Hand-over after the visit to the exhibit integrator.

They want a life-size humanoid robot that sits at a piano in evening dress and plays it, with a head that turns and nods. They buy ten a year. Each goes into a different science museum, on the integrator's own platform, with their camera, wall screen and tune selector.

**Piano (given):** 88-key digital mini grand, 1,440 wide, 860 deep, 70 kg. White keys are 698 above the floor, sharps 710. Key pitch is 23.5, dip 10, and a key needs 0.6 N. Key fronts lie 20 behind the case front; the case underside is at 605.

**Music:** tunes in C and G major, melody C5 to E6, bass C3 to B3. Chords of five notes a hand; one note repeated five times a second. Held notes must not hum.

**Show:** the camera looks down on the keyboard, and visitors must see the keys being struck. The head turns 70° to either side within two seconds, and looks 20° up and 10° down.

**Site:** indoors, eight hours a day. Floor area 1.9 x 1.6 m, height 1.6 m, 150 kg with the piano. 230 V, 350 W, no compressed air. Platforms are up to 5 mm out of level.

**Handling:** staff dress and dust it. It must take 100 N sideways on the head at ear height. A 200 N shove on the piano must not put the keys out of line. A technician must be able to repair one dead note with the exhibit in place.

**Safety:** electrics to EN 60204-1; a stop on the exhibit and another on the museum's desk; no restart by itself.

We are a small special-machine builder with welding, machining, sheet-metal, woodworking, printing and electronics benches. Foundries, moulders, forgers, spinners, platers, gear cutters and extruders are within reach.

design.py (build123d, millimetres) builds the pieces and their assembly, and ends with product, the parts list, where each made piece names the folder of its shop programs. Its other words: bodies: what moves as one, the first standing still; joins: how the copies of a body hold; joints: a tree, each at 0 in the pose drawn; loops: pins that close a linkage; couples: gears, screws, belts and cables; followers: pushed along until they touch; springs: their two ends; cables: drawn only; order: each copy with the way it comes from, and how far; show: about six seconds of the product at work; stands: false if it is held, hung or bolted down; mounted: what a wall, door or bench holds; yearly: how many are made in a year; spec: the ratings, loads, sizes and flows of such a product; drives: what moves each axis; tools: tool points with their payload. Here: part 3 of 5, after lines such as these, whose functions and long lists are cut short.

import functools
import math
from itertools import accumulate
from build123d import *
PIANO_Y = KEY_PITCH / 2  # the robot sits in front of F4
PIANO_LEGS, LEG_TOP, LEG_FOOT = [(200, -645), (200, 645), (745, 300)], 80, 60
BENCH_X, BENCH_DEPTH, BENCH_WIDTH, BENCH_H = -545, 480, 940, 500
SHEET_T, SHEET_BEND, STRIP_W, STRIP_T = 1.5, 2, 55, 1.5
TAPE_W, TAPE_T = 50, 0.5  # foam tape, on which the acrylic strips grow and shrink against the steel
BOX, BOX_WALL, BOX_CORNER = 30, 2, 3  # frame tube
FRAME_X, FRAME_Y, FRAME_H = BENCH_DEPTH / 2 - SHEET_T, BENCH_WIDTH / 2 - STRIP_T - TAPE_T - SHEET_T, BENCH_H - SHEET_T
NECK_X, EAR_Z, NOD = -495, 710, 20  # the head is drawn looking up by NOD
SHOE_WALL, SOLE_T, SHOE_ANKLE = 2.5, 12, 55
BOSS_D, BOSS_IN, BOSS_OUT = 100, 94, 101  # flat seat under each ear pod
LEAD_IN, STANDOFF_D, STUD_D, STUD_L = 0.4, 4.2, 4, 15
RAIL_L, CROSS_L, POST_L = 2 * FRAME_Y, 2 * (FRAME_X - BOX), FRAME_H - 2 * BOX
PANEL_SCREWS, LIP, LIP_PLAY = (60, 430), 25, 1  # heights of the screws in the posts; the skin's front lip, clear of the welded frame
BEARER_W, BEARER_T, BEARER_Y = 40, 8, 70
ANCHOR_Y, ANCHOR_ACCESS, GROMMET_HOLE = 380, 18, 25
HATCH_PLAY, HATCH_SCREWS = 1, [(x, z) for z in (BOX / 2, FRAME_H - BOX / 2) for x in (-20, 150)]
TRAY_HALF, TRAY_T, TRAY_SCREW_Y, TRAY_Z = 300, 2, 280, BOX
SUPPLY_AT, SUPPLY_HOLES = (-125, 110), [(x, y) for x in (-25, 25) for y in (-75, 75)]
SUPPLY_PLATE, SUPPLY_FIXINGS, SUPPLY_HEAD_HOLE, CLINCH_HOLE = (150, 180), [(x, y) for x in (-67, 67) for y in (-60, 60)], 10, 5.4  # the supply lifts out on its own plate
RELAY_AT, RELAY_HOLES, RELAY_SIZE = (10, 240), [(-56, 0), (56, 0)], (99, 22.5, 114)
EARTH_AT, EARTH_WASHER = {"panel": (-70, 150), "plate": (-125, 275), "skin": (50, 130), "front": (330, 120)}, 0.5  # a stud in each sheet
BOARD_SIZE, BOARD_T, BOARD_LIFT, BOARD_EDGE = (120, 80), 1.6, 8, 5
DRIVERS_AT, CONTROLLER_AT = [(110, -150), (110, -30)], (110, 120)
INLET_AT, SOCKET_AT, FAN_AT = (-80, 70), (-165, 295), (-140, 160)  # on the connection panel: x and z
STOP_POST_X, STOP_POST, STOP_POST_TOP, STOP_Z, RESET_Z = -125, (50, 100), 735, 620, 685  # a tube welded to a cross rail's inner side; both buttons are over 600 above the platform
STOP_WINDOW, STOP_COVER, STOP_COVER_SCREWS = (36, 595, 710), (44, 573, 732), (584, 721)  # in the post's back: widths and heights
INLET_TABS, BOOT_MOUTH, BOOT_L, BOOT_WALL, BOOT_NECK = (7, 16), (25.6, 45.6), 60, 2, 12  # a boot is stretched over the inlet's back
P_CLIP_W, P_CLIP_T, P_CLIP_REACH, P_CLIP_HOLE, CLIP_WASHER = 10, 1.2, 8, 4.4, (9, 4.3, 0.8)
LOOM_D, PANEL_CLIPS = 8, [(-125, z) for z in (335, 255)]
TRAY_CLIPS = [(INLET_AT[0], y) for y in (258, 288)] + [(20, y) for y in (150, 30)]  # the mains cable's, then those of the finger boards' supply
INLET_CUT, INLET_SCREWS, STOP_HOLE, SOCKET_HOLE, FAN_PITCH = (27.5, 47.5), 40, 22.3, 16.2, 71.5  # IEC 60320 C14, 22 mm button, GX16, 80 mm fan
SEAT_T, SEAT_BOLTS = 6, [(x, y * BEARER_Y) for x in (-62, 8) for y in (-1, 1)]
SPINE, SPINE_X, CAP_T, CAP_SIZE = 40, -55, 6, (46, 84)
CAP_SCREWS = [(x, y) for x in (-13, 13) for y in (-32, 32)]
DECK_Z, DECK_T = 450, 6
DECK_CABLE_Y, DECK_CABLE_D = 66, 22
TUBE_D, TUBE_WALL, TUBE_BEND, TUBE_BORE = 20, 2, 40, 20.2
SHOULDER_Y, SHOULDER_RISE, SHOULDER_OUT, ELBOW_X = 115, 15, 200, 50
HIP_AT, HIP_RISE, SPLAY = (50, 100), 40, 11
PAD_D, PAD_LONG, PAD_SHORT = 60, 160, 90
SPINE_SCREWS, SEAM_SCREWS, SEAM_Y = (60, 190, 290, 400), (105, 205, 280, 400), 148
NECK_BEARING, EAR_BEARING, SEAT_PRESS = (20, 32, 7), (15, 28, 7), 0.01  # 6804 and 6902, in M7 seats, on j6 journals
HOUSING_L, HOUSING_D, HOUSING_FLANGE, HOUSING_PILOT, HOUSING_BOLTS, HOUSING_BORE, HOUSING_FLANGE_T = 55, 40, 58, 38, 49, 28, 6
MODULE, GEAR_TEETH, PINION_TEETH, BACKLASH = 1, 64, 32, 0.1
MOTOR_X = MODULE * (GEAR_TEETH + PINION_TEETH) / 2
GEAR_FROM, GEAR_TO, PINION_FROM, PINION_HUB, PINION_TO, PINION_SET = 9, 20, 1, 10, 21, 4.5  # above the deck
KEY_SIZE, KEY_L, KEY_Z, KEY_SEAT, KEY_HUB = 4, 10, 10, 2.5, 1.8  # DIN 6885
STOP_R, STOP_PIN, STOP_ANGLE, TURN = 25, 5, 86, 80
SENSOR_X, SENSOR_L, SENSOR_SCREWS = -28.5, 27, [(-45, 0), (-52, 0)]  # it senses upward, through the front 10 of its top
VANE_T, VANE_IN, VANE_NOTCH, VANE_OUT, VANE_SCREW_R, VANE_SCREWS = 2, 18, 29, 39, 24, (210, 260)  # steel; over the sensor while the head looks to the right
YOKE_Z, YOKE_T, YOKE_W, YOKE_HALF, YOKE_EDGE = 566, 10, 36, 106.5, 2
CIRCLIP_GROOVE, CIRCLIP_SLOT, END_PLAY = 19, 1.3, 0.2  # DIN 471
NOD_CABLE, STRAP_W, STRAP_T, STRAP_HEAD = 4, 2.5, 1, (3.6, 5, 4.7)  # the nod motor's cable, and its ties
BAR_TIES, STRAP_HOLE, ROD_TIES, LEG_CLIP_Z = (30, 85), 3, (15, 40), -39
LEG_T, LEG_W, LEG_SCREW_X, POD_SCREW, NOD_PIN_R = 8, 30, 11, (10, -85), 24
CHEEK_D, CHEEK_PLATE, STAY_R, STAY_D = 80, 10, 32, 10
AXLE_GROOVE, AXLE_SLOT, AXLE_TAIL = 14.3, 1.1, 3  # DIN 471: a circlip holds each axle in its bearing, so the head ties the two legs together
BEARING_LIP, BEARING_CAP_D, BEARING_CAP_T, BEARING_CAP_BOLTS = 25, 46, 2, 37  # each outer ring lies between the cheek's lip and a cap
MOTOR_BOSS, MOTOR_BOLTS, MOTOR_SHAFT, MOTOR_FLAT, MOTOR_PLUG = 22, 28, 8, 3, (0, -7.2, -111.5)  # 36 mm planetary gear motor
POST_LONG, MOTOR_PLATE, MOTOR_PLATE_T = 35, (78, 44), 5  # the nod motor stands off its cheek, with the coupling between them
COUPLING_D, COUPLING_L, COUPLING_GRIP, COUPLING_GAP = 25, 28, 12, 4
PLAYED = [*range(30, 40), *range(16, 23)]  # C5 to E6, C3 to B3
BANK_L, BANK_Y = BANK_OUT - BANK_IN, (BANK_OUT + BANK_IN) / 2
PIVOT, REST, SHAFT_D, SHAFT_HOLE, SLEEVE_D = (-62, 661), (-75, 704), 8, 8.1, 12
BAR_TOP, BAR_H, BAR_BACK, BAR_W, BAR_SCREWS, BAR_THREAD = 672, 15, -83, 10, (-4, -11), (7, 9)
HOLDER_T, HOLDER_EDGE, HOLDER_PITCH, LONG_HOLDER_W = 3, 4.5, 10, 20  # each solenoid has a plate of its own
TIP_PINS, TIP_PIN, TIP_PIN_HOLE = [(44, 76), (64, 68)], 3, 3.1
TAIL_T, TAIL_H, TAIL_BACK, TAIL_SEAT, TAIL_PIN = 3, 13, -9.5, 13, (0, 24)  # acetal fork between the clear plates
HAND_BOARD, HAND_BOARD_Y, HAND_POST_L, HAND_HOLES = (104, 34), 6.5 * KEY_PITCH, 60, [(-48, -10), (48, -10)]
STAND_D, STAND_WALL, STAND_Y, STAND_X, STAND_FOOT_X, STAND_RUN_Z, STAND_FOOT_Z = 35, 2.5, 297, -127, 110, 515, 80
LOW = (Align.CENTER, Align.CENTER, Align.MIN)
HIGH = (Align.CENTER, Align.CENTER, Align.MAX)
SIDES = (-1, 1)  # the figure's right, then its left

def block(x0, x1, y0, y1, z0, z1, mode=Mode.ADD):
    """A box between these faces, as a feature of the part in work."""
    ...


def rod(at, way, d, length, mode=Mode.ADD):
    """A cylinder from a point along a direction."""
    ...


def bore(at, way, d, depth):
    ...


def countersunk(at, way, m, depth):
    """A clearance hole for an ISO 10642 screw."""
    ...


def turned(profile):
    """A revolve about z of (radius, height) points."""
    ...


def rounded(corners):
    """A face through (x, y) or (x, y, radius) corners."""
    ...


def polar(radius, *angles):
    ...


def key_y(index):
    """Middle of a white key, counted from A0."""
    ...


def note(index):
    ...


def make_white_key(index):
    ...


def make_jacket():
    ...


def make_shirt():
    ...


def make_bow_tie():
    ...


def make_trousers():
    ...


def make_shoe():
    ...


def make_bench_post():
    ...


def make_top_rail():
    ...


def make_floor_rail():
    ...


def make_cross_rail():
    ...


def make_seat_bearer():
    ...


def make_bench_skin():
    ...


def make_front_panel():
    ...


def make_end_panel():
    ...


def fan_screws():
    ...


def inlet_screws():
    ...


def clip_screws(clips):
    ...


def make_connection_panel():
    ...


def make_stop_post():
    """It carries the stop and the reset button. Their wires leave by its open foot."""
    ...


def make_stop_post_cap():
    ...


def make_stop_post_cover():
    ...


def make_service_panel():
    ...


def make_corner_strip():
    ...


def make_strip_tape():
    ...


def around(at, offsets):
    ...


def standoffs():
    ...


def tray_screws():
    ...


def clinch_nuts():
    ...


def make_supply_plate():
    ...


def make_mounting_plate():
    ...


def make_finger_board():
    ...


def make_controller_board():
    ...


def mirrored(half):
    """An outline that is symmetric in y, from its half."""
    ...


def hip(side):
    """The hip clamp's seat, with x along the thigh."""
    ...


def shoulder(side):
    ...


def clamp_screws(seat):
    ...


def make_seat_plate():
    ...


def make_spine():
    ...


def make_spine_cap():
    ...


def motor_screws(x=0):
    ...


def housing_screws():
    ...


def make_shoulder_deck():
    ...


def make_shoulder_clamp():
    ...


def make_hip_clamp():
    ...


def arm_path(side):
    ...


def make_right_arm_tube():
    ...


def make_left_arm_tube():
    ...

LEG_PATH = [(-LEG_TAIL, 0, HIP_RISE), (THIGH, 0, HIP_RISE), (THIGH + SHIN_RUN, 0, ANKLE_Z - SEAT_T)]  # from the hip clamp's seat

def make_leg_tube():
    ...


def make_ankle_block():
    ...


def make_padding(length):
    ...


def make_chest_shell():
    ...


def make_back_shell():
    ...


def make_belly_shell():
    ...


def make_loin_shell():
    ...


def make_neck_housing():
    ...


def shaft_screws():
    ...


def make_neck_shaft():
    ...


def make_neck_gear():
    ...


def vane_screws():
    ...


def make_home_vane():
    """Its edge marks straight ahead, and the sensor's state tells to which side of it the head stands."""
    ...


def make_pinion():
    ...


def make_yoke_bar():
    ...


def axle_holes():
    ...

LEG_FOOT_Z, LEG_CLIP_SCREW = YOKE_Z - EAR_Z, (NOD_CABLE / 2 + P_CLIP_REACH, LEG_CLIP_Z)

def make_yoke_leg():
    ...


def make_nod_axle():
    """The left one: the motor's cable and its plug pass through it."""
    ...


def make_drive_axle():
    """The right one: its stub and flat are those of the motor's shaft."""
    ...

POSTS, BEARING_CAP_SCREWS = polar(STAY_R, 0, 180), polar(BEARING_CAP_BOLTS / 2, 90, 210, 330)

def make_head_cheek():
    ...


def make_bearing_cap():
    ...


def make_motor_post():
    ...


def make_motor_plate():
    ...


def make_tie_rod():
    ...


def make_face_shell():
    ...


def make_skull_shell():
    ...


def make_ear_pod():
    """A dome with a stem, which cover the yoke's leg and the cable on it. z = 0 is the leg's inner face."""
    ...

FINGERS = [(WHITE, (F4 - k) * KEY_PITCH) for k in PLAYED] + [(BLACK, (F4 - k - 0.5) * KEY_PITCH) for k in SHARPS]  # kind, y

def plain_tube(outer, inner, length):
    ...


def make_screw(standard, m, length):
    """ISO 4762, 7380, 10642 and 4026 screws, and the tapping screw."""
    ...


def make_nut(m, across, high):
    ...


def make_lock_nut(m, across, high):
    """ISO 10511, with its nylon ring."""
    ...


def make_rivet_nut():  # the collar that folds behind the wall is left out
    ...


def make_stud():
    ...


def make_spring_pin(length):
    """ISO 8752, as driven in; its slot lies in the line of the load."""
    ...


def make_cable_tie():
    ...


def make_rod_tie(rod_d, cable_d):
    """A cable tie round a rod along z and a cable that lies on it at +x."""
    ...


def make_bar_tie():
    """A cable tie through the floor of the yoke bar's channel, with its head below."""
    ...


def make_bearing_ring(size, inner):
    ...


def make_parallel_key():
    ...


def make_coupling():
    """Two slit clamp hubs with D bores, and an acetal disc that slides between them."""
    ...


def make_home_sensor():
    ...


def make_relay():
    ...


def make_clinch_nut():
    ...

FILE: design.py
def make_mains_inlet():
    with BuildPart() as inlet:
        Box(31, 51.5, 3, align=LOW)
        with BuildSketch():
            SlotOverall(50, 10)
        extrude(amount=3)
        with BuildSketch():
            RectangleRounded(INLET_CUT[0] - 0.5, INLET_CUT[1] - 0.5, 2)
        extrude(amount=-24)
        with Locations((0, 0, -24)):
            with GridLocations(2 * INLET_TABS[0], INLET_TABS[1], 2, 3):
                Box(0.8, 4.8, 8, align=HIGH)
        block(-12, 12, -21.5, -5.5, -14, 3, Mode.SUBTRACT)  # IEC 60320 C14
        block(-9, 9, 8, 20, 3, 6)  # rocker
        block(-12, 12, -3.5, 4, 3, 4)  # fuse drawer
        for k in SIDES:
            countersunk((k * INLET_SCREWS / 2, 0, 3), (0, 0, -1), 3, 3)
    return inlet.part


def make_inlet_boot():
    """It grips the inlet's body. The mains cable leaves by its neck, the earth wire by a hole of its own."""
    column, row = INLET_TABS
    with BuildPart() as boot:
        for wall, mode in ((BOOT_WALL, Mode.ADD), (0, Mode.SUBTRACT)):
            with BuildSketch(Plane.XY.offset(-SHEET_T)):
                RectangleRounded(*[side + 2 * wall for side in BOOT_MOUTH], 2 + wall)
            extrude(amount=SHEET_T + BOOT_WALL - BOOT_L - wall, mode=mode)
        rod((0, row, -BOOT_L), (0, 0, -1), LOOM_D + 2 * BOOT_WALL, BOOT_NECK)
        for x, y, d in ((0, row, LOOM_D), (column, -row, 3)):
            bore((x, y, BOOT_WALL - BOOT_L), (0, 0, -1), d, BOOT_WALL + BOOT_NECK)
    return boot.part


def make_panel_socket():
    with BuildPart() as socket:
        turned([(0, -12), (6, -12), (6, -7.5), (8, -7.5), (8, -2.5), (9.5, -2.5), (9.5, 0), (8, 0), (8, 11.5), (6.6, 11.5), (6.6, 2), (0, 2)])
        with Locations((0, 0, 2)):
            Cylinder(0.5, 7, align=LOW)
            with PolarLocations(4, 7):
                Cylinder(0.5, 7, align=LOW)
    return socket.part


def make_fan():
    with BuildPart() as fan:
        with BuildSketch():
            RectangleRounded(80, 80, 4)
            Circle(38.2, mode=Mode.SUBTRACT)
            with GridLocations(FAN_PITCH, FAN_PITCH, 2, 2):
                Circle(4.3 / 2, mode=Mode.SUBTRACT)
        extrude(amount=25)
        Cylinder(17.5, 22, align=LOW)
        Box(79, 4, 3, align=LOW)
        Box(4, 79, 3, align=LOW)
        with Locations(*[Rot(0, 0, 360 * k / 7) * Pos(26, 0, 13) * Rot(40, 0, 0) for k in range(7)]):
            Box(20, 19, 1.2)
    return fan.part


def make_grommet(hole, panel):
    with BuildPart() as grommet:
        r = hole / 2
        turned([(r - 3, 2), (r + 3, 2), (r + 3, 0), (r, 0), (r, -panel), (r + 1.5, -panel), (r - 0.5, -panel - 3), (r - 3, -panel - 3)])
    return grommet.part


def make_tube_bush():
    with BuildPart() as bush:
        r = TUBE_D / 2 - TUBE_WALL
        turned([(r - 2.5, -2), (TUBE_D / 2, -2), (TUBE_D / 2, 0), (r + 0.25, 0), (r + 0.25, 8), (r - 1, 10), (r - 2.5, 10)])
    return bush.part


# ---------------------------------------------------------------- catalogue units
POWER_SUPPLY_ENCLOSED_L = 215  # length
POWER_SUPPLY_ENCLOSED_W = 115  # width
POWER_SUPPLY_ENCLOSED_H = 30  # height
POWER_SUPPLY_ENCLOSED_HOLES = [[-75.0, -25.0], [-75.0, 25.0], [75.0, -25.0], [75.0, 25.0]]  # threaded holes in the base, x and y
POWER_SUPPLY_ENCLOSED_THREAD = 4  # their thread
POWER_SUPPLY_ENCLOSED_SCREW_IN = 4  # how deep a screw may enter the base
POWER_SUPPLY_ENCLOSED_ENDS = 9  # screw terminals
POWER_SUPPLY_ENCLOSED_PITCH = 9.5  # terminals, centre to centre
POWER_SUPPLY_ENCLOSED_STEP = 17  # length of the terminals' end
POWER_SUPPLY_ENCLOSED_VENTS = [14, 12]  # ventilation holes along and across
POWER_SUPPLY_ENCLOSED_VENT_X = 26.5  # middle of the ventilation holes
POWER_SUPPLY_ENCLOSED_FAN = [60]  # fan diameter; none if it cools by itself


def make_power_supply_enclosed_supply():
    edge = POWER_SUPPLY_ENCLOSED_L / 2 - POWER_SUPPLY_ENCLOSED_STEP  # the cover ends here, the terminals begin
    side = -POWER_SUPPLY_ENCLOSED_W / 2 + 3 + POWER_SUPPLY_ENCLOSED_ENDS * POWER_SUPPLY_ENCLOSED_PITCH / 2  # middle of the terminals
    low = Align.CENTER, Align.CENTER, Align.MIN
    with BuildPart() as supply:
        with Locations((-POWER_SUPPLY_ENCLOSED_STEP / 2, 0, 0)):
            Box(POWER_SUPPLY_ENCLOSED_L - POWER_SUPPLY_ENCLOSED_STEP, POWER_SUPPLY_ENCLOSED_W, POWER_SUPPLY_ENCLOSED_H, align=low)
        Box(POWER_SUPPLY_ENCLOSED_L, POWER_SUPPLY_ENCLOSED_W, 1.5, align=low)
        with Locations((edge + POWER_SUPPLY_ENCLOSED_STEP / 2 - 1, side, 0)):
            Box(POWER_SUPPLY_ENCLOSED_STEP - 2, POWER_SUPPLY_ENCLOSED_ENDS * POWER_SUPPLY_ENCLOSED_PITCH + 1.5, POWER_SUPPLY_ENCLOSED_H - 13, align=low)
        with Locations(*[(edge + POWER_SUPPLY_ENCLOSED_STEP / 2 - 1, side + (k - POWER_SUPPLY_ENCLOSED_ENDS / 2) * POWER_SUPPLY_ENCLOSED_PITCH, 0) for k in range(POWER_SUPPLY_ENCLOSED_ENDS + 1)]):
            Box(POWER_SUPPLY_ENCLOSED_STEP - 2, 1.5, POWER_SUPPLY_ENCLOSED_H - 5, align=low)
        with Locations(*[(edge + POWER_SUPPLY_ENCLOSED_STEP / 2, side + (k + 0.5 - POWER_SUPPLY_ENCLOSED_ENDS / 2) * POWER_SUPPLY_ENCLOSED_PITCH, POWER_SUPPLY_ENCLOSED_H - 13) for k in range(POWER_SUPPLY_ENCLOSED_ENDS)]):
            Cylinder(POWER_SUPPLY_ENCLOSED_PITCH * 0.35, 2.5, align=low)  # terminal screws
        with Locations(*[(edge + POWER_SUPPLY_ENCLOSED_STEP / 2, side + (k + 0.5 - POWER_SUPPLY_ENCLOSED_ENDS / 2) * POWER_SUPPLY_ENCLOSED_PITCH, POWER_SUPPLY_ENCLOSED_H - 10.5) for k in range(POWER_SUPPLY_ENCLOSED_ENDS)]):
            Box(POWER_SUPPLY_ENCLOSED_PITCH * 0.6, 1, 1.6, mode=Mode.SUBTRACT)
        with Locations(Location((edge, POWER_SUPPLY_ENCLOSED_W / 2 - 5, POWER_SUPPLY_ENCLOSED_H / 2), (0, 90, 0))):
            Cylinder(2.5, 4, align=low)  # trims the output voltage
        with Locations((POWER_SUPPLY_ENCLOSED_VENT_X, 0, POWER_SUPPLY_ENCLOSED_H)):
            with GridLocations(8, 8, *POWER_SUPPLY_ENCLOSED_VENTS):
                Cylinder(2.5, 2, mode=Mode.SUBTRACT)
        for fan in POWER_SUPPLY_ENCLOSED_FAN:
            with BuildSketch(Plane.XY.offset(POWER_SUPPLY_ENCLOSED_H)):
                with Locations((-POWER_SUPPLY_ENCLOSED_L / 2 + fan / 2 + 8, 0)):
                    for r in (1, 0.78, 0.56):
                        Circle(r * fan / 2)
                        Circle(r * fan / 2 - 4, mode=Mode.SUBTRACT)
                    Rectangle(fan, 3, mode=Mode.SUBTRACT)
                    Rectangle(3, fan, mode=Mode.SUBTRACT)
            extrude(amount=-1, mode=Mode.SUBTRACT)
        with Locations(*[(x, y, 0) for x, y in POWER_SUPPLY_ENCLOSED_HOLES]):
            Cylinder(POWER_SUPPLY_ENCLOSED_THREAD / 2, POWER_SUPPLY_ENCLOSED_SCREW_IN, align=low, mode=Mode.SUBTRACT)
    return supply.part


def make_power_supply_enclosed_terminal_cover():
    edge = POWER_SUPPLY_ENCLOSED_L / 2 - POWER_SUPPLY_ENCLOSED_STEP
    with BuildPart() as cover:
        with Locations((edge + 0.3, -POWER_SUPPLY_ENCLOSED_W / 2 + 3 + POWER_SUPPLY_ENCLOSED_ENDS * POWER_SUPPLY_ENCLOSED_PITCH / 2, POWER_SUPPLY_ENCLOSED_H - 0.5)):
            Box(POWER_SUPPLY_ENCLOSED_STEP - 0.3, POWER_SUPPLY_ENCLOSED_ENDS * POWER_SUPPLY_ENCLOSED_PITCH + 1.5, 1.2, align=(Align.MIN, Align.CENTER, Align.MAX))
        with Locations((POWER_SUPPLY_ENCLOSED_L / 2, -POWER_SUPPLY_ENCLOSED_W / 2 + 3 + POWER_SUPPLY_ENCLOSED_ENDS * POWER_SUPPLY_ENCLOSED_PITCH / 2, POWER_SUPPLY_ENCLOSED_H - 0.5)):
            Box(1.2, POWER_SUPPLY_ENCLOSED_ENDS * POWER_SUPPLY_ENCLOSED_PITCH + 1.5, 7, align=(Align.MAX, Align.CENTER, Align.MAX))
    return cover.part


EMERGENCY_STOP_D = 22  # threaded body in the hole
EMERGENCY_STOP_COLLAR = 29.5  # collar diameter
EMERGENCY_STOP_COLLAR_H = 11  # collar height
EMERGENCY_STOP_HEAD = 40  # mushroom head diameter
EMERGENCY_STOP_HEAD_H = 19  # head height
EMERGENCY_STOP_RISE = 39  # head's top above the panel, without a key
EMERGENCY_STOP_TRAVEL = 5  # travel to the latch
EMERGENCY_STOP_KEY_D = 0  # lock barrel in the head, 0 for twist release
EMERGENCY_STOP_PANEL = 2  # panel thickness that it is drawn for
EMERGENCY_STOP_MAX_PANEL = 5  # thickest panel
EMERGENCY_STOP_NUT = 29  # fixing ring diameter
EMERGENCY_STOP_NUT_H = 6  # fixing ring height
EMERGENCY_STOP_DEEP = 47  # depth behind the panel's front, without solder tabs
EMERGENCY_STOP_BLOCK_W = 10  # width of one contact block
EMERGENCY_STOP_BLOCK_L = 38  # length of the contact blocks
EMERGENCY_STOP_BLOCKS = 2  # contact blocks side by side
EMERGENCY_STOP_SCREW = 5.5  # head of a terminal screw, turned from behind (0: solder tabs)
EMERGENCY_STOP_TERM_W = 0  # solder tab's width (0: screw terminals)
EMERGENCY_STOP_TERM_T = 0  # solder tab's thickness
EMERGENCY_STOP_TERM_L = 0  # solder tab's length

def make_emergency_stop_body():
    with BuildPart() as body:
        Cylinder(EMERGENCY_STOP_COLLAR / 2, EMERGENCY_STOP_COLLAR_H, align=(Align.CENTER, Align.CENTER, Align.MIN))
        fillet(body.edges().group_by(Axis.Z)[-1], 1.2)
        Cylinder(EMERGENCY_STOP_D / 2, EMERGENCY_STOP_MAX_PANEL + EMERGENCY_STOP_NUT_H + 2, rotation=(180, 0, 0), align=(Align.CENTER, Align.CENTER, Align.MIN))
        with Locations((0, 0, EMERGENCY_STOP_COLLAR_H)):
            Cylinder(0.41 * EMERGENCY_STOP_D + 0.15, 2 * EMERGENCY_STOP_TRAVEL + 2, mode=Mode.SUBTRACT)  # the head's stem slides here
    return body.part


def make_emergency_stop_head():
    with BuildPart() as head:
        with Locations((0, 0, EMERGENCY_STOP_RISE - EMERGENCY_STOP_HEAD_H / 2)):
            Cylinder(EMERGENCY_STOP_HEAD / 2, EMERGENCY_STOP_HEAD_H)
        fillet(head.edges().group_by(Axis.Z)[-1], 0.5 * EMERGENCY_STOP_HEAD_H)
        fillet(head.edges().group_by(Axis.Z)[0], 1.5)
        with Locations((0, 0, EMERGENCY_STOP_COLLAR_H - 0.8)):
            Cylinder(0.41 * EMERGENCY_STOP_D, EMERGENCY_STOP_RISE - EMERGENCY_STOP_COLLAR_H - 2, align=(Align.CENTER, Align.CENTER, Align.MIN))
        if EMERGENCY_STOP_KEY_D:
            with Locations((0, 0, EMERGENCY_STOP_RISE - 1)):
                Cylinder(EMERGENCY_STOP_KEY_D / 2, 5, align=(Align.CENTER, Align.CENTER, Align.MIN))
            with Locations((0, 0, EMERGENCY_STOP_RISE + 4)):
                Box(2, 0.55 * EMERGENCY_STOP_KEY_D, 6, mode=Mode.SUBTRACT)  # keyway
        else:
            with BuildSketch(Plane.XY.offset(EMERGENCY_STOP_RISE)):  # arrows that show the way to turn
                for a in (0, 120, 240):
                    SlotArc(CenterArc((0, 0), 0.19 * EMERGENCY_STOP_HEAD, a, 60), 0.035 * EMERGENCY_STOP_HEAD)
                    with Locations(Location((0.19 * EMERGENCY_STOP_HEAD * math.cos(math.radians(a)), 0.19 * EMERGENCY_STOP_HEAD * math.sin(math.radians(a)), 0), (0, 0, a + 30))):
                        RegularPolygon(0.07 * EMERGENCY_STOP_HEAD, 3)
            extrude(amount=-0.7, mode=Mode.SUBTRACT)
    return head.part


def make_emergency_stop_nut():
    with BuildPart() as nut:
        with Locations((0, 0, -EMERGENCY_STOP_PANEL - EMERGENCY_STOP_NUT_H / 2)):
            Cylinder(EMERGENCY_STOP_NUT / 2, EMERGENCY_STOP_NUT_H)
            with PolarLocations(EMERGENCY_STOP_NUT / 2, 12):
                Cylinder(0.05 * EMERGENCY_STOP_NUT, EMERGENCY_STOP_NUT_H, mode=Mode.SUBTRACT)
            Cylinder(EMERGENCY_STOP_D / 2, EMERGENCY_STOP_NUT_H, mode=Mode.SUBTRACT)
    return nut.part


def make_emergency_stop_contacts():
    top = -EMERGENCY_STOP_MAX_PANEL - EMERGENCY_STOP_NUT_H - 2
    with BuildPart() as contacts:
        with Locations((0, 0, top - 3)):
            Box(EMERGENCY_STOP_COLLAR, EMERGENCY_STOP_COLLAR, 6)  # coupling on the body's end
        fillet(contacts.edges().filter_by(Axis.Z), 2)
        with Locations((0, 0, (top - 6 - EMERGENCY_STOP_DEEP) / 2)):
            with GridLocations(EMERGENCY_STOP_BLOCK_W, 0, EMERGENCY_STOP_BLOCKS, 1):
                Box(EMERGENCY_STOP_BLOCK_W - 0.3, EMERGENCY_STOP_BLOCK_L, EMERGENCY_STOP_DEEP + top - 6)
        if EMERGENCY_STOP_SCREW:
            with GridLocations(EMERGENCY_STOP_BLOCK_W, EMERGENCY_STOP_BLOCK_L, EMERGENCY_STOP_BLOCKS, 2):
                with Locations((0, 0, 8 - EMERGENCY_STOP_DEEP)):
                    Box(4.5, 12, 4.5, mode=Mode.SUBTRACT)  # the wire goes in at the block's end
            with GridLocations(EMERGENCY_STOP_BLOCK_W, EMERGENCY_STOP_BLOCK_L - 10, EMERGENCY_STOP_BLOCKS, 2):
                with Locations((0, 0, -EMERGENCY_STOP_DEEP)):
                    Cylinder(EMERGENCY_STOP_SCREW / 2 + 0.5, 6, mode=Mode.SUBTRACT)
                with Locations((0, 0, 2.2 - EMERGENCY_STOP_DEEP)):
                    Cylinder(EMERGENCY_STOP_SCREW / 2, 2.4)  # terminal screw, sunk
                with Locations((0, 0, 1 - EMERGENCY_STOP_DEEP)):
                    Box(EMERGENCY_STOP_SCREW, 1, 1.6, mode=Mode.SUBTRACT)
        else:
            with Locations((0, 0, -EMERGENCY_STOP_DEEP - EMERGENCY_STOP_TERM_L / 2)):
                with GridLocations(EMERGENCY_STOP_BLOCK_W, EMERGENCY_STOP_BLOCK_L - 1.6 * EMERGENCY_STOP_TERM_W, EMERGENCY_STOP_BLOCKS, 2):
                    Box(EMERGENCY_STOP_TERM_W, EMERGENCY_STOP_TERM_T, EMERGENCY_STOP_TERM_L)
    return contacts.part


RESET_BEZEL = 29.5  # bezel diameter
RESET_BEZEL_H = 11  # bezel height
RESET_THREAD = 22  # barrel thread, major diameter
RESET_BUTTON = 22.5  # button diameter
RESET_RAISE = 0  # button's top above the bezel
RESET_TRAVEL = 4  # button travel
RESET_PANEL = 2  # panel thickness for which the nut is drawn
RESET_BLOCKS = [-10]  # x of each contact block's middle
RESET_BLOCK_L = 40  # contact block length, along y
RESET_DEPTH = 52  # depth behind the panel's front


def make_reset_barrel():
    with BuildPart() as barrel:
        with Locations((0, 0, RESET_BEZEL_H / 2)):
            Cylinder(RESET_BEZEL / 2, RESET_BEZEL_H)
        chamfer(barrel.edges().sort_by(Axis.Z)[-1], 2.2)
        with Locations((0, 0, -9)):
            Cylinder(RESET_THREAD / 2, 18)
        with Locations((0, 0, 1)):
            Cylinder(RESET_BUTTON / 2 + 0.15, 20, align=(Align.CENTER, Align.CENTER, Align.MIN), mode=Mode.SUBTRACT)
    return barrel.part


def make_reset_button():
    with BuildPart() as button:
        with Locations((0, 0, 1.2 + RESET_TRAVEL)):
            Cylinder(RESET_BUTTON / 2, RESET_BEZEL_H + RESET_RAISE - 1.2 - RESET_TRAVEL, align=(Align.CENTER, Align.CENTER, Align.MIN))
        fillet(button.edges().sort_by(Axis.Z)[-1], 0.8)
    return button.part


def make_reset_nut():
    with BuildPart() as nut:
        with BuildSketch(Plane.XY.offset(-RESET_PANEL)):
            Circle(14)
            with PolarLocations(14, 12):
                Circle(1, mode=Mode.SUBTRACT)  # grips for the ring spanner
            Circle(RESET_THREAD / 2, mode=Mode.SUBTRACT)
        extrude(amount=-5)
    return nut.part


def make_reset_blocks():
    with BuildPart() as blocks:
        with BuildSketch(Plane.XY.offset(-14)):
            RectangleRounded(30, RESET_BLOCK_L, 2)  # collar that clips on the barrel
        extrude(amount=-10)
        with Locations((0, 0, -14)):
            Cylinder(RESET_THREAD / 2, 8, mode=Mode.SUBTRACT)
        with Locations(*[(x, 0, -12 - RESET_DEPTH / 2) for x in RESET_BLOCKS]):
            Box(9.6, RESET_BLOCK_L - 2, RESET_DEPTH - 24)
        with Locations(*[(x, s * (RESET_BLOCK_L / 2 - 6), -RESET_DEPTH) for x in RESET_BLOCKS for s in (-1, 1)]):
            Cylinder(3.3, 8, mode=Mode.SUBTRACT)  # terminal screws
        with Locations(*[(x, s * (RESET_BLOCK_L / 2 - 6), -RESET_DEPTH + 3) for x in RESET_BLOCKS for s in (-1, 1)]):
            Cylinder(2.8, 2.4)
            Box(6, 0.8, 1.2, align=(Align.CENTER, Align.CENTER, Align.MAX), mode=Mode.SUBTRACT)
    return blocks.part


PLANETARY_GEAR_MOTOR_D = 36  # gearbox diameter
PLANETARY_GEAR_MOTOR_MOTOR = 35.8  # motor diameter
PLANETARY_GEAR_MOTOR_GEAR = 39.5  # gearbox length, longer with each stage
PLANETARY_GEAR_MOTOR_CAN = 57  # motor length behind it
PLANETARY_GEAR_MOTOR_ENC = 14  # encoder's length behind the motor, without its plug; 0 without one
PLANETARY_GEAR_MOTOR_SHAFT = 8  # shaft diameter
PLANETARY_GEAR_MOTOR_FLAT = 7  # shaft thickness at the flat
PLANETARY_GEAR_MOTOR_CUT = 15  # length of the flat
PLANETARY_GEAR_MOTOR_E = 20  # shaft length from the front face
PLANETARY_GEAR_MOTOR_BOSS = 22  # centring boss diameter
PLANETARY_GEAR_MOTOR_BH = 2.5  # centring boss height
PLANETARY_GEAR_MOTOR_PCD = 28  # bolt circle
PLANETARY_GEAR_MOTOR_N = 4  # tapped holes
PLANETARY_GEAR_MOTOR_MS = 3  # thread of the holes
PLANETARY_GEAR_MOTOR_DEEP = 7  # depth of the holes


def make_planetary_gear_motor_gearbox():
    with BuildPart() as box:
        with Locations((0, 0, -PLANETARY_GEAR_MOTOR_GEAR / 2)):
            Cylinder(PLANETARY_GEAR_MOTOR_D / 2, PLANETARY_GEAR_MOTOR_GEAR)
        chamfer(box.edges(), 0.4)
        with BuildSketch(Plane.XY.offset(-PLANETARY_GEAR_MOTOR_DEEP - 1), Plane.XY.offset(2 - PLANETARY_GEAR_MOTOR_GEAR)):
            Circle(PLANETARY_GEAR_MOTOR_D / 2)
            Circle(PLANETARY_GEAR_MOTOR_D / 2 - 0.4, mode=Mode.SUBTRACT)
        extrude(amount=0.5, mode=Mode.SUBTRACT)  # joints of front cover, ring gear and motor flange
        with Locations((0, 0, PLANETARY_GEAR_MOTOR_BH / 2)):
            Cylinder(PLANETARY_GEAR_MOTOR_BOSS / 2, PLANETARY_GEAR_MOTOR_BH)
        with PolarLocations(PLANETARY_GEAR_MOTOR_PCD / 2, PLANETARY_GEAR_MOTOR_N, 45):
            Cylinder(PLANETARY_GEAR_MOTOR_MS / 2, 2 * PLANETARY_GEAR_MOTOR_DEEP, mode=Mode.SUBTRACT)
        Cylinder(PLANETARY_GEAR_MOTOR_SHAFT / 2 + 0.1, 2 * PLANETARY_GEAR_MOTOR_DEEP, mode=Mode.SUBTRACT)
    return box.part


def make_planetary_gear_motor_motor():
    end = -PLANETARY_GEAR_MOTOR_GEAR - PLANETARY_GEAR_MOTOR_CAN
    with BuildPart() as motor:
        with Locations((0, 0, end + PLANETARY_GEAR_MOTOR_CAN / 2)):
            Cylinder(PLANETARY_GEAR_MOTOR_MOTOR / 2, PLANETARY_GEAR_MOTOR_CAN)
        fillet(motor.edges().group_by(Axis.Z)[0], PLANETARY_GEAR_MOTOR_MOTOR * 0.03)
        with Locations((0, 0, end + PLANETARY_GEAR_MOTOR_CAN * 0.45)):
            Cylinder(PLANETARY_GEAR_MOTOR_MOTOR / 2 + 0.08, PLANETARY_GEAR_MOTOR_CAN * 0.6)  # flux ring rolled round the can
        if PLANETARY_GEAR_MOTOR_ENC:
            with Locations((0, 0, end - PLANETARY_GEAR_MOTOR_ENC / 2)):
                Cylinder(PLANETARY_GEAR_MOTOR_MOTOR * 0.45, PLANETARY_GEAR_MOTOR_ENC)  # encoder under its cap
            with Locations((0, -PLANETARY_GEAR_MOTOR_MOTOR * 0.2, end - PLANETARY_GEAR_MOTOR_ENC - 2)):
                Box(15, 5, 5)  # six-way plug
            with Locations((0, -PLANETARY_GEAR_MOTOR_MOTOR * 0.2, end - PLANETARY_GEAR_MOTOR_ENC - 3)):
                Box(13, 3.6, 4, mode=Mode.SUBTRACT)
        else:
            with Locations((0, 0, end - 1)):
                Cylinder(PLANETARY_GEAR_MOTOR_MOTOR * 0.16, 2)  # rear bearing
            with Locations((PLANETARY_GEAR_MOTOR_MOTOR * 0.33, 0, end - 2.5), (-PLANETARY_GEAR_MOTOR_MOTOR * 0.33, 0, end - 2.5)):
                Box(0.5, PLANETARY_GEAR_MOTOR_MOTOR * 0.09, 7)  # terminals
    return motor.part


def make_planetary_gear_motor_shaft():
    with BuildPart() as shaft:
        with Locations((0, 0, (PLANETARY_GEAR_MOTOR_E - PLANETARY_GEAR_MOTOR_DEEP) / 2)):
            Cylinder(PLANETARY_GEAR_MOTOR_SHAFT / 2, PLANETARY_GEAR_MOTOR_E + PLANETARY_GEAR_MOTOR_DEEP)
        chamfer(shaft.edges().group_by(Axis.Z)[-1], 0.4)
        with Locations((PLANETARY_GEAR_MOTOR_FLAT, 0, PLANETARY_GEAR_MOTOR_E - PLANETARY_GEAR_MOTOR_CUT / 2)):
            Box(PLANETARY_GEAR_MOTOR_SHAFT, PLANETARY_GEAR_MOTOR_SHAFT, PLANETARY_GEAR_MOTOR_CUT, mode=Mode.SUBTRACT)  # the flat
    return shaft.part


# DIN 471: groove, thickness, height and width of a lug, width opposite the gap, plier holes, gap between the lugs
NECK_CIRCLIP, EAR_CIRCLIP = (CIRCLIP_GROOVE, 1.2, 4, 4, 2.6, 2, 3.6), (AXLE_GROOVE, 1, 3.6, 3.4, 2.2, 1.7, 3.3)


def make_circlip(groove, thickness, lug, wide, back, hole, gap):
    inner = groove / 2  # it sits on the groove's floor
    across = gap / 2 + wide / 2  # from the middle to a plier hole
    with BuildPart() as ring:
        with BuildSketch() as flat:
            with Locations((0, 0.2 * back)):
                Circle(inner + 0.8 * back)  # off centre: the ring thins towards its lugs
            with Locations((-across, -0.6 * inner), (across, -0.6 * inner)):
                Rectangle(wide, inner + lug, align=(Align.CENTER, Align.MAX))
            Circle(inner + lug, mode=Mode.INTERSECT)
            Circle(inner, mode=Mode.SUBTRACT)
            Rectangle(gap, inner + 2 * lug, align=(Align.CENTER, Align.MAX), mode=Mode.SUBTRACT)
            fillet(flat.vertices(), 0.15 * back)
            down = math.sqrt((inner + lug - hole) ** 2 - across**2)
            with Locations((-across, -down), (across, -down)):
                Circle(hole / 2, mode=Mode.SUBTRACT)  # for the pliers
        extrude(amount=thickness)
    return ring.part


def make_p_clip(d):
    """As its screw closes it. The cable runs along y."""
    r, end = d / 2 + P_CLIP_T, d / 2 + P_CLIP_REACH + P_CLIP_W / 2
    with BuildPart() as clip:
        extrude(rounded(mirrored([(0, P_CLIP_W / 2), (end, P_CLIP_W / 2, 4)])), 2 * P_CLIP_T)
        rod((0, -P_CLIP_W / 2, r), (0, 1, 0), 2 * r, P_CLIP_W)
        bore((0, -P_CLIP_W / 2, r), (0, 1, 0), d, P_CLIP_W)
        bore((d / 2 + P_CLIP_REACH, 0, 0), (0, 0, 1), P_CLIP_HOLE, 2 * P_CLIP_T)
    return clip.part


# ---------------------------------------------------------------- where everything sits
UP, DOWN, AHEAD, BEHIND = (0, 0, 1), (0, 0, -1), (1, 0, 0), (-1, 0, 0)


def on(at, way, across=None):
    """At a point, with z along a direction."""
    return Location(Plane(at, x_dir=across, z_dir=way))


def level(frame, places, z, way=UP):
    return [frame * on((x, y, z), way) for x, y in places]


def along(start, end, distance):
    way = (Vector(end) - Vector(start)).normalized()
    return on(Vector(start) + way * distance, way)


PIANO, BENCH, FIGURE = Pos(0, PIANO_Y, 0), Pos(BENCH_X, 0, 0), Pos(NECK_X, 0, BENCH_H)
DECK, EARS = FIGURE * Pos(0, 0, DECK_Z), FIGURE * Pos(0, 0, EAR_Z)
SKULL = EARS * Rot(0, -NOD, 0)
TRAY = BENCH * Pos(0, 0, TRAY_Z + TRAY_T)
SERVICE = BENCH * on((0, FRAME_Y + SHEET_T, 0), (0, -1, 0), AHEAD)  # x and z of the far end's two panels; its z points into the bench
SUPPLY, RELAY = TRAY * Pos(*SUPPLY_AT, TRAY_T) * Rot(0, 0, 90), TRAY * Pos(RELAY_AT)
INLET, STOP_STAND = SERVICE * on((*INLET_AT, 0), DOWN, AHEAD), BENCH * Pos(STOP_POST_X, FRAME_Y - BOX - STOP_POST[1] / 2, 0)
STOP, RESET = (STOP_STAND * on((0, STOP_POST[1] / 2, z), (0, 1, 0), AHEAD) for z in (STOP_Z, RESET_Z))
POST_BACK = STOP_STAND * on((0, -STOP_POST[1] / 2, 0), (0, -1, 0), AHEAD)
HATCH_FIXINGS = level(SERVICE, HATCH_SCREWS, SHEET_T, DOWN) + level(POST_BACK, [(0, z) for z in STOP_COVER_SCREWS], 0)  # the service panel's, then those of the stop post's cover
FRONT = BENCH * on((FRAME_X, 0, 0), AHEAD, (0, 1, 0))
RAIL_X, POST_Y = FRAME_X - BOX / 2, FRAME_Y - BOX / 2
PANEL_FIXINGS = [BENCH * on((i * FRAME_X, j * POST_Y, z), (i, 0, 0)) for i, z in ((-1, PANEL_SCREWS[0]), (1, PANEL_SCREWS[0]), (1, PANEL_SCREWS[1])) for j in SIDES]
SPINE_FIXINGS = [FIGURE * on((SPINE_X - SPINE / 2, 0, z), BEHIND) for z in SPINE_SCREWS]
EARTHS = {"panel": (SERVICE * Pos(*EARTH_AT["panel"], SHEET_T), SHEET_T), "plate": (TRAY * Pos(EARTH_AT["plate"]), TRAY_T),  # on the sheet's inner face; its thickness
          "skin": (BENCH * on((*EARTH_AT["skin"], FRAME_H), DOWN, AHEAD), SHEET_T), "front": (FRONT * on((*EARTH_AT["front"], 0), DOWN, AHEAD), SHEET_T)}
OUTWARD = {side: on((0, 0, 0), (0, side, 0), (-side, 0, 0)) for side in SIDES}  # z out of that ear, y up
STRIP_SEATS = [BENCH * Pos(i * (FRAME_X - STRIP_W / 2 - HATCH_PLAY * (j > 0)), 0, 0) * OUTWARD[j] * Pos(0, 0, FRAME_Y + SHEET_T) for j in SIDES for i in SIDES]
CHEEKS = [SKULL * OUTWARD[side] * Pos(0, 0, BOSS_IN) for side in SIDES]
YOKE_LEGS = [EARS * OUTWARD[side] * Pos(0, 0, YOKE_HALF) for side in SIDES]
AXLES = [EARS * OUTWARD[side] * Pos(0, 0, BOSS_IN) for side in SIDES]
LEG_CLIP, LOOM_AXIS = YOKE_LEGS[1] * Pos(0, LEG_CLIP_Z, LEG_T), LOOM_D / 2 + P_CLIP_T
LOOM_CLIPS = [SERVICE * Pos(*at, SHEET_T) for at in PANEL_CLIPS] + [TRAY * Pos(at) for at in TRAY_CLIPS]
CLIP_EYES = [clip * Pos(d / 2 + P_CLIP_REACH, 0, 2 * P_CLIP_T) for clips, d in ((LOOM_CLIPS, LOOM_D), ([LEG_CLIP], NOD_CABLE)) for clip in clips]
NOD_BACK = CHEEK_PLATE + POST_LONG + MOTOR_PLATE_T
TURN_MOTOR, NOD_MOTOR, PINION_TURN = DECK * Pos(MOTOR_X, 0, -DECK_T), CHEEKS[0] * Pos(0, 0, -NOD_BACK), Rot(0, 0, 180 / PINION_TEETH)
NOD_SHAFT = AXLES[0] * Rot(0, 0, -90)  # its x points to the flats
HIPS_AT, SHOULDERS_AT = [FIGURE * hip(side) for side in SIDES], [FIGURE * shoulder(side) for side in SIDES]
ANKLES = [seat * Pos(LEG_PATH[2][0], 0, SOLE_T - BENCH_H - SEAT_T) for seat in HIPS_AT]
FINGER_AT = [Pos(PIVOT[0], y, PIVOT[1]) for _, y in FINGERS]
COIL_AT = [Pos(PIVOT[0] - kind["tail"], y, kind["seat"]) for kind, y in FINGERS]
HOLDER_AT = [coil * Pos(0, 0, -HOLDER_T) for coil in COIL_AT]
PAD_AT = [at * Pos(kind["reach"], 0, kind["pad"]) for at, (kind, _) in zip(FINGER_AT, FINGERS)]
PLUNGER_AT = [coil * Pos(0, 0, kind["lift"]) for coil, (kind, _) in zip(COIL_AT, FINGERS)]
HAND_BOARDS = [on((BAR_BACK - HAND_POST_L, side * HAND_BOARD_Y, BAR_TOP - BAR_H / 2 - HAND_HOLES[0][1]), BEHIND, (0, -1, 0)) for side in SIDES]
WHITES, BLACKS = range(len(PLAYED)), range(len(PLAYED), len(FINGERS))
LONG_HELD = [i for i in WHITES if note(PLAYED[i]) in "FG"]
SHORT_HELD = [i for i in range(len(FINGERS)) if i not in LONG_HELD]
FLAT = Rot(90, 0, 0)  # stands a piece that is drawn in x and z
BANK_SHAFTS = [Pos(x, side * BANK_Y, z) * FLAT for side in SIDES for x, z in (PIVOT, REST)]
PIANO_FEET = [PIANO * Pos(x, y) * Rot(0, 0, 180 * (y > 0)) for x, y in PIANO_LEGS]  # y points inward
BRACKETS = [foot * on((0, LEG_FOOT / 2 + 8, 0), AHEAD, (0, 1, 0)) for foot in PIANO_FEET[:2]]
KEY_SHAPES = {name: [k for k in PLAYED if note(k) == name] for name in "CDEFGAB"}


def lever_places(fingers):
    return [FINGER_AT[i] * Pos(0, y, 0) * FLAT for i in fingers for kind in [FINGERS[i][0]] for y in (-kind["gap"] / 2, kind["gap"] / 2 + kind["plate"])]


def hub_side(i):
    """The long end of each hub points away from its bank's black finger."""
    y = FINGERS[i][1]
    return 1 if y >= next(FINGERS[b][1] for b in BLACKS if FINGERS[b][1] * y > 0) else -1


def hub_place(i):
    return FINGER_AT[i] * on((0, 0, 0), (0, hub_side(i), 0))


def coil_place(i):
    """A solenoid's leads leave it backward, or to the side where the stand's tube is in the way."""
    aside = FINGERS[i][1] + STAND_Y
    return COIL_AT[i] * Rot(0, 0, -math.copysign(45, aside) if abs(aside) < STAND_D / 2 else 0)


def pin_places(fingers, length):
    return [FINGER_AT[i] * on((u, -length / 2, w), (0, 1, 0)) for i in fingers for u, w in (*TIP_PINS, TAIL_PIN)]


def many(places, piece):
    return [place * piece for place in places]


def white_keys(name):
    return many([PIANO * Pos(0, key_y(k), 0) for k in KEY_SHAPES[name]], make_white_key(KEY_SHAPES[name][0]))


if __name__ == "__main__":
    assembly = Compound(children=[
        *many([BENCH * on((i * RAIL_X, FRAME_Y, BOX / 2), (0, -1, 0), AHEAD) for i in SIDES], make_floor_rail()),  # Floor rail
        *many([BENCH * on((i * RAIL_X, FRAME_Y, FRAME_H - BOX / 2), (0, -1, 0), AHEAD) for i in SIDES], make_top_rail()),  # Top rail
        *many([BENCH * on((i * RAIL_X, j * POST_Y, BOX), UP, (i, 0, 0)) for i in SIDES for j in SIDES], make_bench_post()),  # Bench post
        *many([BENCH * on((-CROSS_L / 2, j * POST_Y, z), AHEAD, UP) for z in (BOX / 2, FRAME_H - BOX / 2) for j in SIDES], make_cross_rail()),  # Cross rail
        *many([BENCH * Pos(0, j * BEARER_Y, FRAME_H) for j in SIDES], make_seat_bearer()),  # Seat bearer
        BENCH * Pos(0, -FRAME_Y, 0) * FLAT * make_end_panel(),  # End panel-1
        SERVICE * make_service_panel(),  # Service panel-1
        SERVICE * make_connection_panel(),  # Connection panel-1
        STOP_STAND * Pos(0, 0, FRAME_H - BOX) * make_stop_post(),  # Stop post-1
        STOP_STAND * Pos(0, 0, STOP_POST_TOP) * make_stop_post_cap(),  # Stop post cap-1
        POST_BACK * make_stop_post_cover(),  # Stop post cover-1
        BENCH * make_bench_skin(),  # Bench skin-1
        FRONT * make_front_panel(),  # Front panel-1
        *many(STRIP_SEATS, make_strip_tape()),  # Strip tape
        *many([seat * Pos(0, 0, TAPE_T) for seat in STRIP_SEATS], make_corner_strip()),  # Corner strip
        *many(PANEL_FIXINGS + level(TRAY, tray_screws(), -TRAY_T) + SPINE_FIXINGS + HATCH_FIXINGS, make_rivet_nut()),  # Rivet nut
        *many([nut * Pos(0, 0, SHEET_T) for nut in PANEL_FIXINGS] + [nut * Pos(0, 0, SHEET_T + EARTH_WASHER) for nut in HATCH_FIXINGS], make_screw("ISO7380", 4, 12)),  # Panel screw
        FIGURE * make_grommet(GROMMET_HOLE, SHEET_T),  # Grommet-1
        FIGURE * Pos(0, 0, 2) * make_cable_tie(),  # Cable tie-1
        BENCH * Pos(0, 0, TRAY_Z) * make_mounting_plate(),  # Mounting plate-1
        *many(level(TRAY, tray_screws(), 0), make_screw("ISO7380", 4, 12)),  # Plate screw
        SUPPLY * make_power_supply_enclosed_supply(),  # Power supply-1
        SUPPLY * make_power_supply_enclosed_terminal_cover(),  # Terminal cover-1
        *many(level(TRAY, around(SUPPLY_AT, SUPPLY_HOLES), 0, DOWN), make_screw("ISO7380", 4, 5)),  # Supply screw
        TRAY * Pos(SUPPLY_AT) * make_supply_plate(),  # Supply plate-1
        *many(level(TRAY, around(SUPPLY_AT, SUPPLY_FIXINGS), TRAY_T), make_screw("ISO7380", 4, 8)),  # Supply plate screw
        RELAY * make_relay(),  # Power relay-1
        *many(level(TRAY, around(RELAY_AT, RELAY_HOLES), 3), make_screw("ISO7380", 4, 8)),  # Relay screw
        *many(level(TRAY, clinch_nuts(), -TRAY_T, DOWN), make_clinch_nut()),  # Clinch nut
        *many([face * Pos(0, 0, -sheet) for face, sheet in EARTHS.values()], make_stud()),  # Earth stud
        *many([face for face, _ in EARTHS.values()] + [nut * Pos(0, 0, SHEET_T) for nut in HATCH_FIXINGS], plain_tube(8, 4.3, EARTH_WASHER)),  # Earth washer
        *many([face * Pos(0, 0, EARTH_WASHER + z) for face, _ in EARTHS.values() for z in (0, 3.2)], make_nut(4, 7, 3.2)),  # Earth nut
        *many(level(TRAY, standoffs(), -TRAY_T), plain_tube(STANDOFF_D, 3, TRAY_T + BOARD_LIFT)),  # Standoff
        *many(level(TRAY, DRIVERS_AT, BOARD_LIFT), make_finger_board()),  # Finger board
        TRAY * Pos(*CONTROLLER_AT, BOARD_LIFT) * make_controller_board(),  # Controller board-1
        *many(level(TRAY, standoffs(), BOARD_LIFT + BOARD_T), make_screw("ISO7380", 3, 8)),  # Board screw
        INLET * make_mains_inlet(),  # Mains inlet-1
        INLET * make_inlet_boot(),  # Inlet boot-1
        *many(level(SERVICE, inlet_screws(), -3, DOWN), make_screw("ISO10642", 3, 10)),  # Inlet screw
        *many(level(SERVICE, inlet_screws(), SHEET_T), make_lock_nut(3, 5.5, 4)),  # Inlet nut
        STOP * make_emergency_stop_body(),  # Stop button body-1
        STOP * make_emergency_stop_head(),  # Stop button head-1
        STOP * Pos(0, 0, EMERGENCY_STOP_PANEL - BOX_WALL) * make_emergency_stop_nut(),  # Stop button nut-1
        STOP * make_emergency_stop_contacts(),  # Stop button contacts-1
        RESET * make_reset_barrel(),  # Reset button body-1
        RESET * make_reset_button(),  # Reset button head-1
        RESET * Pos(0, 0, RESET_PANEL - BOX_WALL) * make_reset_nut(),  # Reset button nut-1
        RESET * make_reset_blocks(),  # Reset button contacts-1
        SERVICE * on((*SOCKET_AT, SHEET_T), DOWN) * make_panel_socket(),  # Selector socket-1
        SERVICE * on((*SOCKET_AT, 0), DOWN) * make_nut(16, 18, 2),  # Socket nut-1
        SERVICE * on((*FAN_AT, SHEET_T + 25), DOWN, AHEAD) * make_fan(),  # Fan-1
        *many(level(SERVICE, fan_screws(), 0, DOWN), make_screw("ISO7380", 4, 35)),  # Fan screw
        *many(level(SERVICE, fan_screws(), SHEET_T + 25), make_lock_nut(4, 7, 5)),  # Fan nut
        *many(LOOM_CLIPS, make_p_clip(LOOM_D)),  # Loom clip
        *many(CLIP_EYES, plain_tube(*CLIP_WASHER)),  # Clip washer
        *many(level(SERVICE, clip_screws(PANEL_CLIPS), 0, DOWN), make_screw("ISO7380", 4, 12)),  # Panel clip screw
        *many([eye_at * Pos(0, 0, CLIP_WASHER[2]) for eye_at in CLIP_EYES[:len(PANEL_CLIPS)]], make_lock_nut(4, 7, 5)),  # Clip nut
        *many([eye_at * Pos(0, 0, CLIP_WASHER[2]) for eye_at in CLIP_EYES[len(PANEL_CLIPS):]], make_screw("ISO7380", 4, 8)),  # Clip screw

        FIGURE * make_seat_plate(),  # Seat plate-1
        *many(level(FIGURE, SEAT_BOLTS, SEAT_T), make_screw("ISO4762", 8, 16)),  # Seat bolt
        FIGURE * Pos(SPINE_X, 0, SEAT_T) * make_spine(),  # Spine-1
        DECK * Pos(SPINE_X, 0, -DECK_T - CAP_T) * make_spine_cap(),  # Spine cap-1
        DECK * make_shoulder_deck(),  # Shoulder deck-1
        *many([DECK * Pos(0, side * DECK_CABLE_Y) for side in SIDES], make_grommet(DECK_CABLE_D, DECK_T)),  # Deck grommet
        *many(level(DECK, around((SPINE_X, 0), CAP_SCREWS), 0), make_screw("ISO4762", 5, 12)),  # Deck screw
        *many(SHOULDERS_AT, make_shoulder_clamp()),  # Shoulder clamp
        *many(level(DECK, clamp_screws(shoulder), -DECK_T, DOWN), make_screw("ISO4762", 5, 16)),  # Shoulder screw
        *many(HIPS_AT, make_hip_clamp()),  # Hip clamp
        *many(level(FIGURE, clamp_screws(hip), 0, DOWN), make_screw("ISO10642", 5, 16)),  # Hip screw
        *many([seat * Pos(0, 0, rise + TUBE_D / 2 + 6) for seats, rise in ((HIPS_AT, HIP_RISE), (SHOULDERS_AT, SHOULDER_RISE)) for seat in seats], make_screw("ISO4026", 5, 6)),  # Limb set screw
        FIGURE * make_right_arm_tube(),  # Right arm tube-1
        FIGURE * make_left_arm_tube(),  # Left arm tube-1
        *many(HIPS_AT, make_leg_tube()),  # Leg tube
        *many([FIGURE * along(*arm_path(side)[:2], 0) for side in SIDES] + [seat * along(*LEG_PATH[:2], 0) for seat in HIPS_AT]
              + [FIGURE * on(arm_path(side)[-1], BEHIND) for side in SIDES], make_tube_bush()),  # Tube bush
        *many(ANKLES, make_ankle_block()),  # Ankle block
        *many([FIGURE * along(*arm_path(side)[k:k + 2], start) for side in SIDES for k, start in ((1, 78), (2, 55))]
              + [seat * along(*LEG_PATH[1:], start) for seat in HIPS_AT for start in (50, 215)], make_padding(PAD_LONG)),  # Long padding
        *many([seat * along(*LEG_PATH[:2], 130) for seat in HIPS_AT], make_padding(PAD_SHORT)),  # Short padding
        FIGURE * make_loin_shell(),  # Loin shell-1
        FIGURE * make_back_shell(),  # Back shell-1
        FIGURE * make_belly_shell(),  # Belly shell-1
        FIGURE * make_chest_shell(),  # Chest shell-1
        *many([nut * Pos(0, 0, 4) for nut in SPINE_FIXINGS], make_screw("ISO7380", 4, 16)),  # Spine screw
        *many([FIGURE * on((-4, side * SEAM_Y, z), BEHIND) for z in SEAM_SCREWS for side in SIDES], make_screw("TAPPING", 3.9, 16)),  # Seam screw
        FIGURE * make_trousers(),  # Trousers-1
        FIGURE * make_jacket(),  # Jacket-1
        FIGURE * make_shirt(),  # Shirt-1
        FIGURE * make_bow_tie(),  # Bow tie-1
        *many([ankle * Pos(-SHOE_ANKLE, 0, -SOLE_T) for ankle in ANKLES], make_shoe()),  # Shoe

        DECK * make_neck_housing(),  # Neck housing-1
        *many(level(DECK, housing_screws(), -DECK_T - HOUSING_FLANGE_T, DOWN), make_screw("ISO4762", 4, 12)),  # Housing screw
        *many([DECK * Pos(0, 0, z) for z in (-NECK_BEARING[2], -HOUSING_L)], make_bearing_ring(NECK_BEARING, False)),  # Neck bearing outer
        *many([DECK * Pos(0, 0, z) for z in (-NECK_BEARING[2], -HOUSING_L)], make_bearing_ring(NECK_BEARING, True)),  # Neck bearing inner
        DECK * make_neck_shaft(),  # Neck shaft-1
        DECK * Pos(0, 0, -HOUSING_L - END_PLAY - CIRCLIP_SLOT) * make_circlip(*NECK_CIRCLIP),  # Neck circlip-1
        DECK * on((NECK_BEARING[0] / 2 - KEY_SEAT, 0, KEY_Z), AHEAD, UP) * make_parallel_key(),  # Gear key-1
        DECK * make_neck_gear(),  # Neck gear-1
        DECK * Pos(-STOP_R, 0, GEAR_TO - 18) * Rot(0, 0, 90) * make_spring_pin(18),  # Gear pin-1
        *many(level(DECK, polar(STOP_R, -STOP_ANGLE, STOP_ANGLE), -DECK_T), make_spring_pin(12)),  # Turn stop
        DECK * make_home_sensor(),  # Home sensor-1

        *many(level(DECK, SENSOR_SCREWS, 6), make_screw("ISO7380", 3, 10)),  # Sensor screw
        DECK * Pos(0, 0, GEAR_FROM - VANE_T) * make_home_vane(),  # Home vane-1
        *many(level(DECK, vane_screws(), GEAR_FROM - VANE_T, DOWN), make_screw("ISO10642", 3, 10)),  # Vane screw
        *many([TURN_MOTOR, NOD_MOTOR], make_planetary_gear_motor_gearbox()),  # Gearbox
        *many([TURN_MOTOR, NOD_MOTOR], make_planetary_gear_motor_motor()),  # Motor
        *many([TURN_MOTOR * PINION_TURN, NOD_SHAFT * Pos(0, 0, -NOD_BACK)], make_planetary_gear_motor_shaft()),  # Motor shaft
        *many(level(DECK, motor_screws(MOTOR_X), 0), make_screw("ISO10642", 3, 12)),  # Turn motor screw
        DECK * Pos(MOTOR_X, 0) * PINION_TURN * make_pinion(),  # Pinion-1
        DECK * Pos(MOTOR_X, 0) * PINION_TURN * on((MOTOR_FLAT + 5, 0, PINION_SET), AHEAD) * make_screw("ISO4026", 4, 5),  # Pinion set screw-1
        FIGURE * Pos(0, 0, YOKE_Z) * make_yoke_bar(),  # Yoke bar-1
        *many(level(FIGURE, shaft_screws(), YOKE_Z + YOKE_T), make_screw("ISO10642", 4, 16)),  # Yoke screw
        *many([FIGURE * on((0, y, YOKE_Z), (0, 1, 0), UP) for y in BAR_TIES], make_bar_tie()),  # Bar tie
        *many(YOKE_LEGS, make_yoke_leg()),  # Yoke leg
        *many([leg * Pos(k * LEG_SCREW_X, LEG_FOOT_Z + YOKE_T / 2, LEG_T) for leg in YOKE_LEGS for k in SIDES], make_screw("ISO7380", 5, 16)),  # Leg screw
        *many([leg * Pos(0, -NOD_PIN_R, LEG_T - 18) for leg in YOKE_LEGS], make_spring_pin(18)),  # Nod stop
        AXLES[0] * make_drive_axle(),  # Drive axle-1
        AXLES[1] * make_nod_axle(),  # Nod axle-1
        NOD_SHAFT * Pos(0, 0, -CHEEK_PLATE - COUPLING_GAP - COUPLING_L) * make_coupling(),  # Nod coupling-1
        *many([place for leg in YOKE_LEGS for place in level(leg, axle_holes(), LEG_T)], make_screw("ISO7380", 3, 16)),  # Axle screw
        LEG_CLIP * make_p_clip(NOD_CABLE),  # Leg clip-1
        *many(YOKE_LEGS, make_ear_pod()),  # Ear pod
        *many([leg * Pos(k * POD_SCREW[0], POD_SCREW[1], LEG_T + 5) for leg in YOKE_LEGS for k in SIDES], make_screw("ISO7380", 3, 10)),  # Pod screw
        *many(CHEEKS, make_head_cheek()),  # Head cheek
        *many([cheek * Pos(0, 0, -CHEEK_PLATE) for cheek in CHEEKS], make_bearing_ring(EAR_BEARING, False)),  # Ear bearing outer
        *many([axle * Pos(0, 0, -CHEEK_PLATE) for axle in AXLES], make_bearing_ring(EAR_BEARING, True)),  # Ear bearing inner
        *many([axle * Pos(0, 0, -CHEEK_PLATE - AXLE_SLOT) for axle in AXLES], make_circlip(*EAR_CIRCLIP)),  # Ear circlip
        *many([cheek * Pos(0, 0, -CHEEK_PLATE - BEARING_CAP_T) for cheek in CHEEKS], make_bearing_cap()),  # Bearing cap
        *many([place for cheek in CHEEKS for place in level(cheek, BEARING_CAP_SCREWS, -CHEEK_PLATE - BEARING_CAP_T, DOWN)], make_screw("ISO7380", 3, 8)),  # Cap screw
        *many(level(CHEEKS[0], POSTS, -CHEEK_PLATE - POST_LONG / 2), make_motor_post()),  # Motor post
        *many(level(CHEEKS[0], POSTS, 0), make_screw("ISO10642", 4, 20)),  # Post screw
        NOD_MOTOR * make_motor_plate(),  # Motor plate-1
        *many(level(NOD_MOTOR, POSTS, 0, DOWN), make_screw("ISO7380", 4, 16)),  # Motor plate screw
        *many(level(NOD_MOTOR, motor_screws(), MOTOR_PLATE_T), make_screw("ISO7380", 3, 10)),  # Nod motor screw
        *many([SKULL * Pos(0, 0, k * STAY_R) * FLAT for k in SIDES], make_tie_rod()),  # Tie rod
        *many([cheek * Pos(0, k * STAY_R) for cheek in CHEEKS for k in SIDES], make_screw("ISO10642", 4, 20)),  # Tie screw
        *many([SKULL * on((0, y, -STAY_R), (0, 1, 0), BEHIND) for y in ROD_TIES], make_rod_tie(STAY_D, NOD_CABLE)),  # Head tie
        SKULL * make_face_shell(),  # Face shell-1
        SKULL * make_skull_shell(),  # Skull shell-1
